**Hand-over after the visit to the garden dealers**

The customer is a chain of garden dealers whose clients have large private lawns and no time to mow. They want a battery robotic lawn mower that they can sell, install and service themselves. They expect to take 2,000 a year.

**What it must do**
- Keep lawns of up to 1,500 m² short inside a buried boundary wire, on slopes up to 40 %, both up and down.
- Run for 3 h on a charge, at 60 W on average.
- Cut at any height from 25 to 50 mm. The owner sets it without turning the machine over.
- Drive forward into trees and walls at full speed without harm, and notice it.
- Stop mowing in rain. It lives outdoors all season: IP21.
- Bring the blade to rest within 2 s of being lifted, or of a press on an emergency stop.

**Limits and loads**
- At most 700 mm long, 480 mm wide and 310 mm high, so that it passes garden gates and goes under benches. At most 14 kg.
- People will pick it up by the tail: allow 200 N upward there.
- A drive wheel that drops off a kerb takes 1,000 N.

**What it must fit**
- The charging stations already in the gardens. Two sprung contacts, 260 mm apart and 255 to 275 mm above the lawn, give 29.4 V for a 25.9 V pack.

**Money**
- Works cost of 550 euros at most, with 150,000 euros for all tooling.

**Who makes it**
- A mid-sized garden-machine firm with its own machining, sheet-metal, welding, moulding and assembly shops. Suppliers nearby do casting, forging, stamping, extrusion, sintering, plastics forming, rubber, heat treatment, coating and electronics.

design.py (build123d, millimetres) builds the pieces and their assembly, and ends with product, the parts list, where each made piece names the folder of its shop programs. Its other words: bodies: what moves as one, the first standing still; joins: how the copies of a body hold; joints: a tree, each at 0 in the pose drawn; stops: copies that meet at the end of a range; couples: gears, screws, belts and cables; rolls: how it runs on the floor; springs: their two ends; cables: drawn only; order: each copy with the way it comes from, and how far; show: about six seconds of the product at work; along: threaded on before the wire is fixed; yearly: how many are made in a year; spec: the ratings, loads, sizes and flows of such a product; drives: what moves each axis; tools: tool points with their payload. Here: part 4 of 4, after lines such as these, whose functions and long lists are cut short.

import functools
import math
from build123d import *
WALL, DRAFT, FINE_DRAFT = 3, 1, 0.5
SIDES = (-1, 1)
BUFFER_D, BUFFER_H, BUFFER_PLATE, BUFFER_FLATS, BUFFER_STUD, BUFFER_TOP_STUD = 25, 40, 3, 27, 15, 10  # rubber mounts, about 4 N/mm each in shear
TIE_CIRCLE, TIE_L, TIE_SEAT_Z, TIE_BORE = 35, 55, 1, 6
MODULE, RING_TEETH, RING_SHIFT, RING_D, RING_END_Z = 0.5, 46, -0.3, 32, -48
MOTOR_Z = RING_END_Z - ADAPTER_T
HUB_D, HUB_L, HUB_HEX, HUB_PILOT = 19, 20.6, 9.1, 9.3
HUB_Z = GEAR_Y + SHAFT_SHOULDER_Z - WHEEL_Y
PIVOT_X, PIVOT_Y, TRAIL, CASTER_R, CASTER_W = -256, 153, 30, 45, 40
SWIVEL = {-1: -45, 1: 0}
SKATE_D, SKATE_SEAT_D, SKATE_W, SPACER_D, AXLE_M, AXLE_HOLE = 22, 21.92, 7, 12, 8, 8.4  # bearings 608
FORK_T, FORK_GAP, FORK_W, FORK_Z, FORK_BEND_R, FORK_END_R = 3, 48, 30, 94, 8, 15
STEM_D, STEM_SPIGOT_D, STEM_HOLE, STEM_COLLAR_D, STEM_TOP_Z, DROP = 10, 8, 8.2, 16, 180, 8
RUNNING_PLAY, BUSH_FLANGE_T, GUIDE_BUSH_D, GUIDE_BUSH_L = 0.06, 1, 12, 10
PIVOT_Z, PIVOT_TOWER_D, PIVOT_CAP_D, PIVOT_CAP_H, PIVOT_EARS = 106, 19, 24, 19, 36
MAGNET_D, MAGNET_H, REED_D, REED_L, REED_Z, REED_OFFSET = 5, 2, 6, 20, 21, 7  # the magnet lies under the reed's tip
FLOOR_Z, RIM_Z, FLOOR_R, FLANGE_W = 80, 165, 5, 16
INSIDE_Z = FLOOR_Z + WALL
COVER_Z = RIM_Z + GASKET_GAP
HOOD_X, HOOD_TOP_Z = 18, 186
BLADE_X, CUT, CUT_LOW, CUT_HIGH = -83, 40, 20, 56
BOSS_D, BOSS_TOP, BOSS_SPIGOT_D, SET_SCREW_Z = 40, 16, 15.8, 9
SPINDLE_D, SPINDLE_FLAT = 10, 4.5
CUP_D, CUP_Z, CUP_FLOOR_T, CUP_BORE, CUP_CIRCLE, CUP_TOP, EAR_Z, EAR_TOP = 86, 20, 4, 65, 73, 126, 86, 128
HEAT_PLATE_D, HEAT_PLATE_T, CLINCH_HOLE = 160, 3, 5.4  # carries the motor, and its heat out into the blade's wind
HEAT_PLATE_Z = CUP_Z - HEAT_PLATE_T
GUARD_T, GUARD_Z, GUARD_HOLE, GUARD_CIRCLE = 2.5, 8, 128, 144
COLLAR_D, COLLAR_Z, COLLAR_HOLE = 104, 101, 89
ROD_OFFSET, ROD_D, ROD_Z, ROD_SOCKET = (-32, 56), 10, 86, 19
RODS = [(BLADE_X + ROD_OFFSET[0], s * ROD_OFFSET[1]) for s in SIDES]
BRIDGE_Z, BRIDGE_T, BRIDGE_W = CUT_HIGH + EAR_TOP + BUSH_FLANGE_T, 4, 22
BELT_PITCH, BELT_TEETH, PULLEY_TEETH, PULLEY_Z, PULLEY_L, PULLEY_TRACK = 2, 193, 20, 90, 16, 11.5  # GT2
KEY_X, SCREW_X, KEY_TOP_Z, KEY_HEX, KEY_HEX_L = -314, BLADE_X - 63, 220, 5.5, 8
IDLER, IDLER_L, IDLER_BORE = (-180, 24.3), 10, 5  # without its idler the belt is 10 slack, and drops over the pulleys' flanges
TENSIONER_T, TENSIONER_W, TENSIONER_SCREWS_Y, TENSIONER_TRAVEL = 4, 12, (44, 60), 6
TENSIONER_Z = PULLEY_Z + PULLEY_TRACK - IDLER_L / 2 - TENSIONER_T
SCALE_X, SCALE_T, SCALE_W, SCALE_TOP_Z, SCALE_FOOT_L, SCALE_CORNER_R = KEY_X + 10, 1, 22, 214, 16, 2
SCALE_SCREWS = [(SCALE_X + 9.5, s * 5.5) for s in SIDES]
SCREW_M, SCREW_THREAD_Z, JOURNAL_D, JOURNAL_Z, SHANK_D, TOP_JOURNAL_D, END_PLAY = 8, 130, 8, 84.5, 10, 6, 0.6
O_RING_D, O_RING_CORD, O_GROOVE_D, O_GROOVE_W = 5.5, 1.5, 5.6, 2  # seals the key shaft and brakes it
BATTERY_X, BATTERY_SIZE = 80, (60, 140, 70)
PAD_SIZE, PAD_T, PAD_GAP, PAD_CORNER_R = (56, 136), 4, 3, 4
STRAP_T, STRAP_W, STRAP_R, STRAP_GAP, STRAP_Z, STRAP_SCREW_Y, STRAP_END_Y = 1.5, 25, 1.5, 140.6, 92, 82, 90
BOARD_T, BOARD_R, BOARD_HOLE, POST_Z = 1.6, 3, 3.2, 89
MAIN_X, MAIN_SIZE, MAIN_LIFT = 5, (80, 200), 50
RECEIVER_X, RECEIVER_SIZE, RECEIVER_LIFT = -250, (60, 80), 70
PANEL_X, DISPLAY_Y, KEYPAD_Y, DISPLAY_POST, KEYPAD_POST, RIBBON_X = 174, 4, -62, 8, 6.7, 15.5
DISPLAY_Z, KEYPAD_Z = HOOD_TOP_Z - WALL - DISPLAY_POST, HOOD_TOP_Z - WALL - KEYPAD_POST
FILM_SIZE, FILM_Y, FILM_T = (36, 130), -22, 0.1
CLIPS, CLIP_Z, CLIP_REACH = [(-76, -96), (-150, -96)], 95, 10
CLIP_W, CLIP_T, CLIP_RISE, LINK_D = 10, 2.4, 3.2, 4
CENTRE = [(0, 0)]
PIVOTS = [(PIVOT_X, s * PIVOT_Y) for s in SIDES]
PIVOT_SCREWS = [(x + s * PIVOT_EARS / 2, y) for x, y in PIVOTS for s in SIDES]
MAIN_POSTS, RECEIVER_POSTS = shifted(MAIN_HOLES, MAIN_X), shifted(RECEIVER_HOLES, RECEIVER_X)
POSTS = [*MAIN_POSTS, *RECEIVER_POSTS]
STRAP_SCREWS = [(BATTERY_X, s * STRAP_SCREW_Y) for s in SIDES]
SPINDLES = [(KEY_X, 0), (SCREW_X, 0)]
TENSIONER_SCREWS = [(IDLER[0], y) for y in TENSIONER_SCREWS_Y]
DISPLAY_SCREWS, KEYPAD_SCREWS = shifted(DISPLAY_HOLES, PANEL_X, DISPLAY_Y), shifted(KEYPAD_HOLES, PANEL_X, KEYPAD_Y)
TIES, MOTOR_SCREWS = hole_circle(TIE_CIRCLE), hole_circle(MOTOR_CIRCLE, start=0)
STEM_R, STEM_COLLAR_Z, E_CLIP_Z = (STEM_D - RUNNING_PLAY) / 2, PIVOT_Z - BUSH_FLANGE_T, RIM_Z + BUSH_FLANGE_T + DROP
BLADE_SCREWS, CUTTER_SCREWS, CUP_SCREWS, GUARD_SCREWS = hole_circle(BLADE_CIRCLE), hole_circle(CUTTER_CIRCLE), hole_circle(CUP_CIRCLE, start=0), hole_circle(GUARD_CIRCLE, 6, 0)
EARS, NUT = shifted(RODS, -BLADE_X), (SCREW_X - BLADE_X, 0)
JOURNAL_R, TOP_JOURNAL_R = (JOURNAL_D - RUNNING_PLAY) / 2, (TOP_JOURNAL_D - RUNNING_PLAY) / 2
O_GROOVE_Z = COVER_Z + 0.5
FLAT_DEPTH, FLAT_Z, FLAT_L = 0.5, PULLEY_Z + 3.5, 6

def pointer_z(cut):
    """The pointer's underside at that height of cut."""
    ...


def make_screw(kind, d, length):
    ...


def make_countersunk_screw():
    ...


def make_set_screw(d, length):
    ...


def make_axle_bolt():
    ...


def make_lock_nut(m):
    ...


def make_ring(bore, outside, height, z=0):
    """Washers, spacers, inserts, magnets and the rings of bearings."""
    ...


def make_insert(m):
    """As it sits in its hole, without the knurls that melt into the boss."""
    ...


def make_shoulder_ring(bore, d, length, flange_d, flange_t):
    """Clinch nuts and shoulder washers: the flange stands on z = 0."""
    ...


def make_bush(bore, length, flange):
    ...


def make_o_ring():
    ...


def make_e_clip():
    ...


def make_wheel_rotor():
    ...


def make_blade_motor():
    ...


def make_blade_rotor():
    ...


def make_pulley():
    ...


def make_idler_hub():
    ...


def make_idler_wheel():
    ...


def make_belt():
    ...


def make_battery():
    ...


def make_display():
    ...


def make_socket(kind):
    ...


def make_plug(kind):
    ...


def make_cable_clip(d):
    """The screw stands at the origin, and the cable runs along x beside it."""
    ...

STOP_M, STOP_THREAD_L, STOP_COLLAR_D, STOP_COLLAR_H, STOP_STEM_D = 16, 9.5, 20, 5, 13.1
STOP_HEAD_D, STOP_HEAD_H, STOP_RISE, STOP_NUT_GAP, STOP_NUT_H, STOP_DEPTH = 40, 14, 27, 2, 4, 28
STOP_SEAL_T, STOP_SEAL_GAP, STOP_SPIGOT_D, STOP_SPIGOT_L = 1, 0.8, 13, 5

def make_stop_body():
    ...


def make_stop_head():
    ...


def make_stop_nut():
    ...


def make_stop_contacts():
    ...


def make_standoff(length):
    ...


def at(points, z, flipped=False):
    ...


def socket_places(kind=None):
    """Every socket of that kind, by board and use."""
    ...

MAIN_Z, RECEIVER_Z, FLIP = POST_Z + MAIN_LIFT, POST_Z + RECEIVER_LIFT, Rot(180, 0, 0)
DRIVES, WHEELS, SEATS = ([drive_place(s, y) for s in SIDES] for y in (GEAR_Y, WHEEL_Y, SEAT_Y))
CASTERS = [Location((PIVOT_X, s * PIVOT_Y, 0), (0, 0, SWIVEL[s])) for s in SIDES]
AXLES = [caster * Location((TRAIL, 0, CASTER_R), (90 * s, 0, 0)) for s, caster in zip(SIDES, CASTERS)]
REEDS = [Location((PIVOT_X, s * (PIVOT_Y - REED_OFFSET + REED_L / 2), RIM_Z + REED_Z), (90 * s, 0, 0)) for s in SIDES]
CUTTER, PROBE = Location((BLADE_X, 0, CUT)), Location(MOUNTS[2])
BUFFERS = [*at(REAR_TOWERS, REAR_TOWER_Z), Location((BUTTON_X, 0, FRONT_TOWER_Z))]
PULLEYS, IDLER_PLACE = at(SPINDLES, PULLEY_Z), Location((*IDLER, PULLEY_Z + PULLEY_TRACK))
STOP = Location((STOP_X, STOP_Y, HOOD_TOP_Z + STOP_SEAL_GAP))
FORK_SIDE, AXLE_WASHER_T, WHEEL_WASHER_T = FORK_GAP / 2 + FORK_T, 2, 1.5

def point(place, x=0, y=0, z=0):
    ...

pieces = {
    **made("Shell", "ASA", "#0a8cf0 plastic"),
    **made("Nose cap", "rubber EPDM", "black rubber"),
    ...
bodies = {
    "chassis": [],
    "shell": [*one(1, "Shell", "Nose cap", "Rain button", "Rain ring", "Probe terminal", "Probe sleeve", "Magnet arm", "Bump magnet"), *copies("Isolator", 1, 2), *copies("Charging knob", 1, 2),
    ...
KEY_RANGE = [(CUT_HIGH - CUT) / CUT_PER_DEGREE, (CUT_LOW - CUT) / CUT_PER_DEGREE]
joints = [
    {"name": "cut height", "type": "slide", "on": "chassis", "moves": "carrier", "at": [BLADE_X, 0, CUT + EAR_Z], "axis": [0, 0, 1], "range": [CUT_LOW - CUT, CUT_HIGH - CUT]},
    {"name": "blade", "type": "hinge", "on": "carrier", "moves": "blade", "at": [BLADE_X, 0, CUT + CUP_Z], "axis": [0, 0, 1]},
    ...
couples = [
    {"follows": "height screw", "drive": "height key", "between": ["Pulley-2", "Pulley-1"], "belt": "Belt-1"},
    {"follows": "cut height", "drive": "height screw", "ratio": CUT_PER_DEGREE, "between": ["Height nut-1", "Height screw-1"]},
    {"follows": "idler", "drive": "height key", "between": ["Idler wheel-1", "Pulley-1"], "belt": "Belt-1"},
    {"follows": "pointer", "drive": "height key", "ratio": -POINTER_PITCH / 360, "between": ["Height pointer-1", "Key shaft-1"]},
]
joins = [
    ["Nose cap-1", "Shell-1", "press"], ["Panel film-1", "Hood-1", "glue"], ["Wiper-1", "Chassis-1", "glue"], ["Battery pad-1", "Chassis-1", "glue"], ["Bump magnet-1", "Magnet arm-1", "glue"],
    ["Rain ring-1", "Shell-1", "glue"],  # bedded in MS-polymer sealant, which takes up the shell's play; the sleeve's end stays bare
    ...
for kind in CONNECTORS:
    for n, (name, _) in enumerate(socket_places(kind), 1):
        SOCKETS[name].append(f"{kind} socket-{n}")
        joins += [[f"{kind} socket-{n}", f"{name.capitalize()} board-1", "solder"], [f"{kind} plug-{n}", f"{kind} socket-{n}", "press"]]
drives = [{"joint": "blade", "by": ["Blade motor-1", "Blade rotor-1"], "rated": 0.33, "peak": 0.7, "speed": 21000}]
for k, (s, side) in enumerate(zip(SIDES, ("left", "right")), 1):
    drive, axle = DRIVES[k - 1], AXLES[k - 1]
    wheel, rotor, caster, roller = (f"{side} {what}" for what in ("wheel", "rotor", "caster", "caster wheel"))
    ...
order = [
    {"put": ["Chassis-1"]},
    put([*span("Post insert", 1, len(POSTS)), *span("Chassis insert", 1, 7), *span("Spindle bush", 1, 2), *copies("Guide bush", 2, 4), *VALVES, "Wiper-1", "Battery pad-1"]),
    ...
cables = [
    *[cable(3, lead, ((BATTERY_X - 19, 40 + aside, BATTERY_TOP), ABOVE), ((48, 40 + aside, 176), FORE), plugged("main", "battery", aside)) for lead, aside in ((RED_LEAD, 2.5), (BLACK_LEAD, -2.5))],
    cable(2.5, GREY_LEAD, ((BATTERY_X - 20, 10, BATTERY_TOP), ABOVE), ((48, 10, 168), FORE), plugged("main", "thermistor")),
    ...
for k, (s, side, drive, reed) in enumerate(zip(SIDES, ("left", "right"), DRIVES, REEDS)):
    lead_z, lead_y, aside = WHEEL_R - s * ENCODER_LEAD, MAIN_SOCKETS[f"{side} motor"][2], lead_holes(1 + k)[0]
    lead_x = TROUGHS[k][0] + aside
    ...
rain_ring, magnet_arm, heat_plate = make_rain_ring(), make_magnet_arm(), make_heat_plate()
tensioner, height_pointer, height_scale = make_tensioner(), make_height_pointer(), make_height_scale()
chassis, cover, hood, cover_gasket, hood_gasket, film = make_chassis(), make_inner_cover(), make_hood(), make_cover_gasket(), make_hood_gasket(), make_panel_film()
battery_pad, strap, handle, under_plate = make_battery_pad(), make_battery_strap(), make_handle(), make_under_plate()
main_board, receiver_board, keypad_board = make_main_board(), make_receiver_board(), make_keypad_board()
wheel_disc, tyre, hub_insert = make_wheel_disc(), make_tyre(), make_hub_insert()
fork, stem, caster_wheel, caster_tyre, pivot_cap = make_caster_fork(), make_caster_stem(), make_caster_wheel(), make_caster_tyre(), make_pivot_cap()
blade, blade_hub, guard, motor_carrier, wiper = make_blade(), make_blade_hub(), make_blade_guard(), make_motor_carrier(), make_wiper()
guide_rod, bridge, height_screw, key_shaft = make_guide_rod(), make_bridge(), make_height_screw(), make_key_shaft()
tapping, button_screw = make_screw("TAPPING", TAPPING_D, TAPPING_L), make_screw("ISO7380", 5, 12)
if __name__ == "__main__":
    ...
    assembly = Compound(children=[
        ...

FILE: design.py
        *[place * Pos(0, 0, MOTOR_Z) * make_wheel_rotor() for place in DRIVES],  # Wheel rotor
        *[place * Pos(*hole, RING_END_Z - 0.04) * make_countersunk_screw() for place in DRIVES for hole in MOTOR_SCREWS],  # Motor screw
        *[place * Pos(*hole, TIE_SEAT_Z) * make_screw("ISO4762", 3, TIE_L) for place in DRIVES for hole in TIES],  # Tie screw
        *[place * wheel_disc for place in WHEELS],  # Wheel disc
        *[place * tyre for place in WHEELS],  # Tyre
        *[place * Pos(0, 0, HUB_Z) * hub_insert for place in WHEELS],  # Hub insert
        *[place * Pos(0, 0, HUB_Z + HUB_L) * make_ring(5.3, 25, WHEEL_WASHER_T) for place in WHEELS],  # Wheel washer
        *[place * Pos(0, 0, HUB_Z + HUB_L + WHEEL_WASHER_T) * button_screw for place in WHEELS],  # Wheel screw
        *[place * fork for place in CASTERS],  # Caster fork
        *[place * stem for place in CASTERS],  # Caster stem
        *[place * Pos(0, 0, E_CLIP_Z) * make_e_clip() for place in CASTERS],  # Stem clip
        *[place * Pos(0, 0, STEM_TOP_Z - MAGNET_H) * make_ring(0, MAGNET_D, MAGNET_H) for place in CASTERS],  # Magnet
        *[place * caster_wheel for place in AXLES],  # Caster wheel
        *[place * caster_tyre for place in AXLES],  # Caster tyre
        *[place * Pos(0, 0, s * (CASTER_W - SKATE_W) / 2 - SKATE_W / 2) * make_ring(12.5, SKATE_D, SKATE_W) for place in AXLES for s in SIDES],  # Caster bearing 2RS outer
        *[place * Pos(0, 0, s * (CASTER_W - SKATE_W) / 2 - SKATE_W / 2) * make_ring(AXLE_M, 12.5, SKATE_W) for place in AXLES for s in SIDES],  # Caster bearing 2RS inner
        *[place * Pos(0, 0, SKATE_W - CASTER_W / 2) * make_ring(AXLE_M + 0.2, SPACER_D, CASTER_W - 2 * SKATE_W) for place in AXLES],  # Inner spacer
        *[place * Pos(0, 0, z) * make_ring(AXLE_M + 0.2, SPACER_D, (FORK_GAP - CASTER_W) / 2) for place in AXLES for z in (-FORK_GAP / 2, CASTER_W / 2)],  # Outer spacer
        *[place * Pos(0, 0, z) * make_ring(8.4, 24, AXLE_WASHER_T) for place in AXLES for z in (-FORK_SIDE - AXLE_WASHER_T, FORK_SIDE)],  # Axle washer
        *[place * Pos(0, 0, FORK_SIDE + AXLE_WASHER_T) * make_axle_bolt() for place in AXLES],  # Axle bolt
        *[place * Pos(0, 0, -FORK_SIDE - AXLE_WASHER_T) * FLIP * make_lock_nut(AXLE_M) for place in AXLES],  # Axle nut
        *[place * pivot_cap for place in at(PIVOTS, RIM_Z)],  # Pivot cap
        *[place * make_ring(0, REED_D, REED_L) for place in REEDS],  # Lift sensor
        *[place * tapping for place in at(PIVOT_SCREWS, RIM_Z + WALL)],  # Cap screw
        *[at([p], z, under)[0] * make_bush(10, GUIDE_BUSH_L, 18) for points, ends in ((PIVOTS, (PIVOT_Z, RIM_Z)), (RODS[:1], (CUT + EAR_Z, CUT + EAR_TOP))) for p in points for z, under in zip(ends, (True, False))],  # Guide bush
        CUTTER * motor_carrier,  # Motor carrier-1
        CUTTER * make_blade_motor(),  # Blade motor-1
        CUTTER * make_blade_rotor(),  # Blade rotor-1
        CUTTER * Pos(0, 0, HEAT_PLATE_Z) * heat_plate,  # Heat plate-1

        *[CUTTER * place * tapping for place in at(CUP_SCREWS, HEAT_PLATE_Z, True)],  # Cup screw
        *[CUTTER * place * button_screw for place in at(CUTTER_SCREWS, HEAT_PLATE_Z, True)],  # Cutter screw
        *[CUTTER * place * make_shoulder_ring(4, CLINCH_HOLE, 0.9, 7.9, 2) for place in at(GUARD_SCREWS, CUP_Z)],  # Guard nut
        CUTTER * guard,  # Blade guard-1
        *[CUTTER * place * make_screw("ISO7380", 4, 8) for place in at(GUARD_SCREWS, HEAT_PLATE_Z - GUARD_T, True)],  # Guard screw
        CUTTER * blade_hub,  # Blade hub-1
        CUTTER * Location((SPINDLE_FLAT + 12, 0, SET_SCREW_Z), (0, 90, 0)) * make_set_screw(5, 12),  # Hub set screw-1
        CUTTER * blade,  # Blade-1
        CUTTER * FLIP * make_ring(5.3, 15, 1),  # Blade washer-1
        *[CUTTER * place * button_screw for place in [*at(BLADE_SCREWS, 0, True), *at(CENTRE, -1, True)]],  # Blade screw
        CUTTER * Pos(*NUT, CUP_TOP) * make_insert(SCREW_M),  # Height nut-1
        Location((BLADE_X, 0, COLLAR_Z)) * wiper,  # Wiper-1
        *[place * guide_rod for place in at(RODS, ROD_Z)],  # Guide rod
        Location((0, 0, BRIDGE_Z)) * bridge,  # Bridge-1
        *[place * button_screw for place in [*at(RODS, ROD_Z - WALL, True), *at(RODS, BRIDGE_Z + BRIDGE_T)]],  # Rod screw
        Location((SCREW_X, 0, 0)) * height_screw,  # Height screw-1
        Location((KEY_X, 0, 0)) * key_shaft,  # Key shaft-1
        Location((KEY_X, 0, O_GROOVE_Z + O_GROOVE_W / 2)) * make_o_ring(),  # O-ring-1
        *[place * make_bush(JOURNAL_D, 5.5, 15) for place in [*at(SPINDLES, PULLEY_Z - BUSH_FLANGE_T), *at(SPINDLES[:1], COVER_Z, True)]],  # Spindle bush
        Location((SCREW_X, 0, BRIDGE_Z), (180, 0, 0)) * make_bush(TOP_JOURNAL_D, 4, 12),  # Bridge bush-1
        *[place * make_pulley() for place in PULLEYS],  # Pulley
        *[place * Location((JOURNAL_R - FLAT_DEPTH + 4, 0, FLAT_Z - PULLEY_Z), (0, 90, 0)) * make_set_screw(3, 4) for place in PULLEYS],  # Pulley screw
        Location((0, 0, PULLEY_Z + PULLEY_TRACK)) * make_belt(),  # Belt-1
        Location((*IDLER, TENSIONER_Z)) * tensioner,  # Tensioner-1
        *[place * tapping for place in at(TENSIONER_SCREWS, TENSIONER_Z + TENSIONER_T)],  # Tensioner screw
        IDLER_PLACE * make_idler_hub(),  # Idler hub-1
        IDLER_PLACE * make_idler_wheel(),  # Idler wheel-1
        IDLER_PLACE * Pos(0, 0, IDLER_L / 2) * make_screw("ISO4762", 3, 16),  # Idler screw-1
        Location((KEY_X, 0, pointer_z(CUT))) * height_pointer,  # Height pointer-1
        Location((SCALE_X, 0, COVER_Z + WALL)) * height_scale,  # Height scale-1
        *[place * tapping for place in at(SCALE_SCREWS, COVER_Z + WALL + SCALE_T)],  # Scale screw
        Location((BATTERY_X, 0, INSIDE_Z)) * battery_pad,  # Battery pad-1
        Location((BATTERY_X, 0, INSIDE_Z + PAD_GAP)) * make_battery(),  # Battery-1
        Location((BATTERY_X, 0, 0)) * strap,  # Battery strap-1
        *[place * make_screw("ISO7045", 4, 8) for place in at(STRAP_SCREWS, STRAP_Z + STRAP_T)],  # Strap screw
        *[place * make_insert(3) for place in at(POSTS, POST_Z)],  # Post insert
        *[place * make_standoff(MAIN_LIFT) for place in at(MAIN_POSTS, POST_Z)],  # Main standoff
        *[place * make_standoff(RECEIVER_LIFT) for place in at(RECEIVER_POSTS, POST_Z)],  # Receiver standoff
        Location((MAIN_X, 0, MAIN_Z)) * main_board,  # Main board-1
        Location((RECEIVER_X, 0, RECEIVER_Z)) * receiver_board,  # Receiver board-1
        *[place * make_screw("ISO7045", 3, 6) for place in [*at(MAIN_POSTS, MAIN_Z + BOARD_T), *at(RECEIVER_POSTS, RECEIVER_Z + BOARD_T)]],  # Board screw
        *[place * make_socket(kind) for kind, place in socket_places("XT30").values()],  # XT30 socket
        *[place * make_plug(kind) for kind, place in socket_places("XT30").values()],  # XT30 plug
        *[place * make_socket(kind) for kind, place in socket_places("XT60").values()],  # XT60 socket
        *[place * make_plug(kind) for kind, place in socket_places("XT60").values()],  # XT60 plug
        *[place * make_socket(kind) for kind, place in socket_places("VH2").values()],  # VH2 socket
        *[place * make_plug(kind) for kind, place in socket_places("VH2").values()],  # VH2 plug
        *[place * make_socket(kind) for kind, place in socket_places("PA5").values()],  # PA5 socket
        *[place * make_plug(kind) for kind, place in socket_places("PA5").values()],  # PA5 plug
        *[place * make_socket(kind) for kind, place in socket_places("XH2").values()],  # XH2 socket
        *[place * make_plug(kind) for kind, place in socket_places("XH2").values()],  # XH2 plug
        *[place * make_socket(kind) for kind, place in socket_places("XH3").values()],  # XH3 socket
        *[place * make_plug(kind) for kind, place in socket_places("XH3").values()],  # XH3 plug
        *[place * make_socket(kind) for kind, place in socket_places("XH5").values()],  # XH5 socket
        *[place * make_plug(kind) for kind, place in socket_places("XH5").values()],  # XH5 plug
        *[place * make_socket(kind) for kind, place in socket_places("XH8").values()],  # XH8 socket
        *[place * make_plug(kind) for kind, place in socket_places("XH8").values()],  # XH8 plug
        *[place * make_socket(kind) for kind, place in socket_places("XH10").values()],  # XH10 socket
        *[place * make_plug(kind) for kind, place in socket_places("XH10").values()],  # XH10 plug
        *[place * make_cable_clip(LINK_D) for place in at(CLIPS, CLIP_Z)],  # Cable clip
        *[place * tapping for place in at(CLIPS, CLIP_Z + CLIP_T)],  # Clip screw
        Location((PANEL_X, KEYPAD_Y, KEYPAD_Z - BOARD_T)) * keypad_board,  # Keypad board-1
        Location((PANEL_X, DISPLAY_Y, DISPLAY_Z)) * make_display(),  # Display-1
        *[place * make_screw("TAPPING", 2.2, 6.5) for place in [*at(DISPLAY_SCREWS, DISPLAY_Z - BOARD_T, True), *at(KEYPAD_SCREWS, KEYPAD_Z - BOARD_T, True)]],  # Panel screw
        Location((PANEL_X, FILM_Y, HOOD_TOP_Z)) * film,  # Panel film-1
        STOP * make_stop_body(),  # Stop body-1
        STOP * make_stop_head(),  # Stop head-1
        STOP * make_ring(STOP_M, STOP_COLLAR_D, STOP_SEAL_T, -(STOP_SEAL_T + STOP_SEAL_GAP) / 2),  # Stop washer-1
        STOP * Pos(0, 0, STOP_NUT_GAP - STOP_SEAL_GAP - WALL) * make_stop_nut(),  # Stop nut-1
        STOP * make_stop_contacts(),  # Stop contacts-1
    ])

product = {
    "name": "Robotic lawn mower",
    "yearly": 2000,
    "pieces": pieces,
    "bodies": bodies,
    "joins": joins,
    "joints": joints,
    "couples": couples,
    "drives": drives,
    "tools": [{"on": "Blade-1", "at": [BLADE_X, 0, CUT], "payload_kg": 0}],
    "stops": [{"joint": "cut height", "at": CUT_LOW - CUT, "between": ["Guide bush-5", "Chassis-1"]}, {"joint": "cut height", "at": CUT_HIGH - CUT, "between": ["Guide bush-6", "Bridge-1"]}],
    "springs": [{"copy": f"Buffer rubber-{k}", "from": ["chassis", point(place, z=BUFFER_PLATE)], "to": ["shell", point(place, z=BUFFER_H - BUFFER_PLATE)]} for k, place in enumerate(BUFFERS, 1)],
    "rolls": {"along": [-1, 0, 0], "wheels": [["left wheel", "Tyre-1"], ["right wheel", "Tyre-2"], ["left caster wheel", "Caster tyre-1"], ["right caster wheel", "Caster tyre-2"]]},
    "cables": cables,
    "order": order,
    "show": [
        {"move": {"height key": KEY_RANGE[1] / 2}, "seconds": 1},
        {"move": {"blade": -720, "left caster.turn": -SWIVEL[-1], "roll": 40}, "seconds": 0.8},
        {"move": {"blade": -3240, "roll": 700}, "seconds": 2, "steady": True},
        {"move": {"blade": -3600, "float.slide": 16}, "seconds": 0.4},
        {"move": {"blade": -4320, "float.slide": 0, "roll": 640, "left caster.turn": 180 - SWIVEL[-1], "right caster.turn": 180}, "seconds": 0.8},
        {"move": {"blade": -5400, "roll": 460}, "seconds": 1.2, "steady": True},
    ],
    "spec": {"size": [623, 422, 277], "grams": 12000, "volts": 25.9, "watts": 60, "ip": 21, "run_hours": 3, "loads": [{"on": "Handle-1", "newtons": 200, "way": [0, 0, 1]}, {"on": "Output shaft-1", "newtons": 1000, "way": [0, 0, 1], "at": point(WHEELS[0])}]},
}
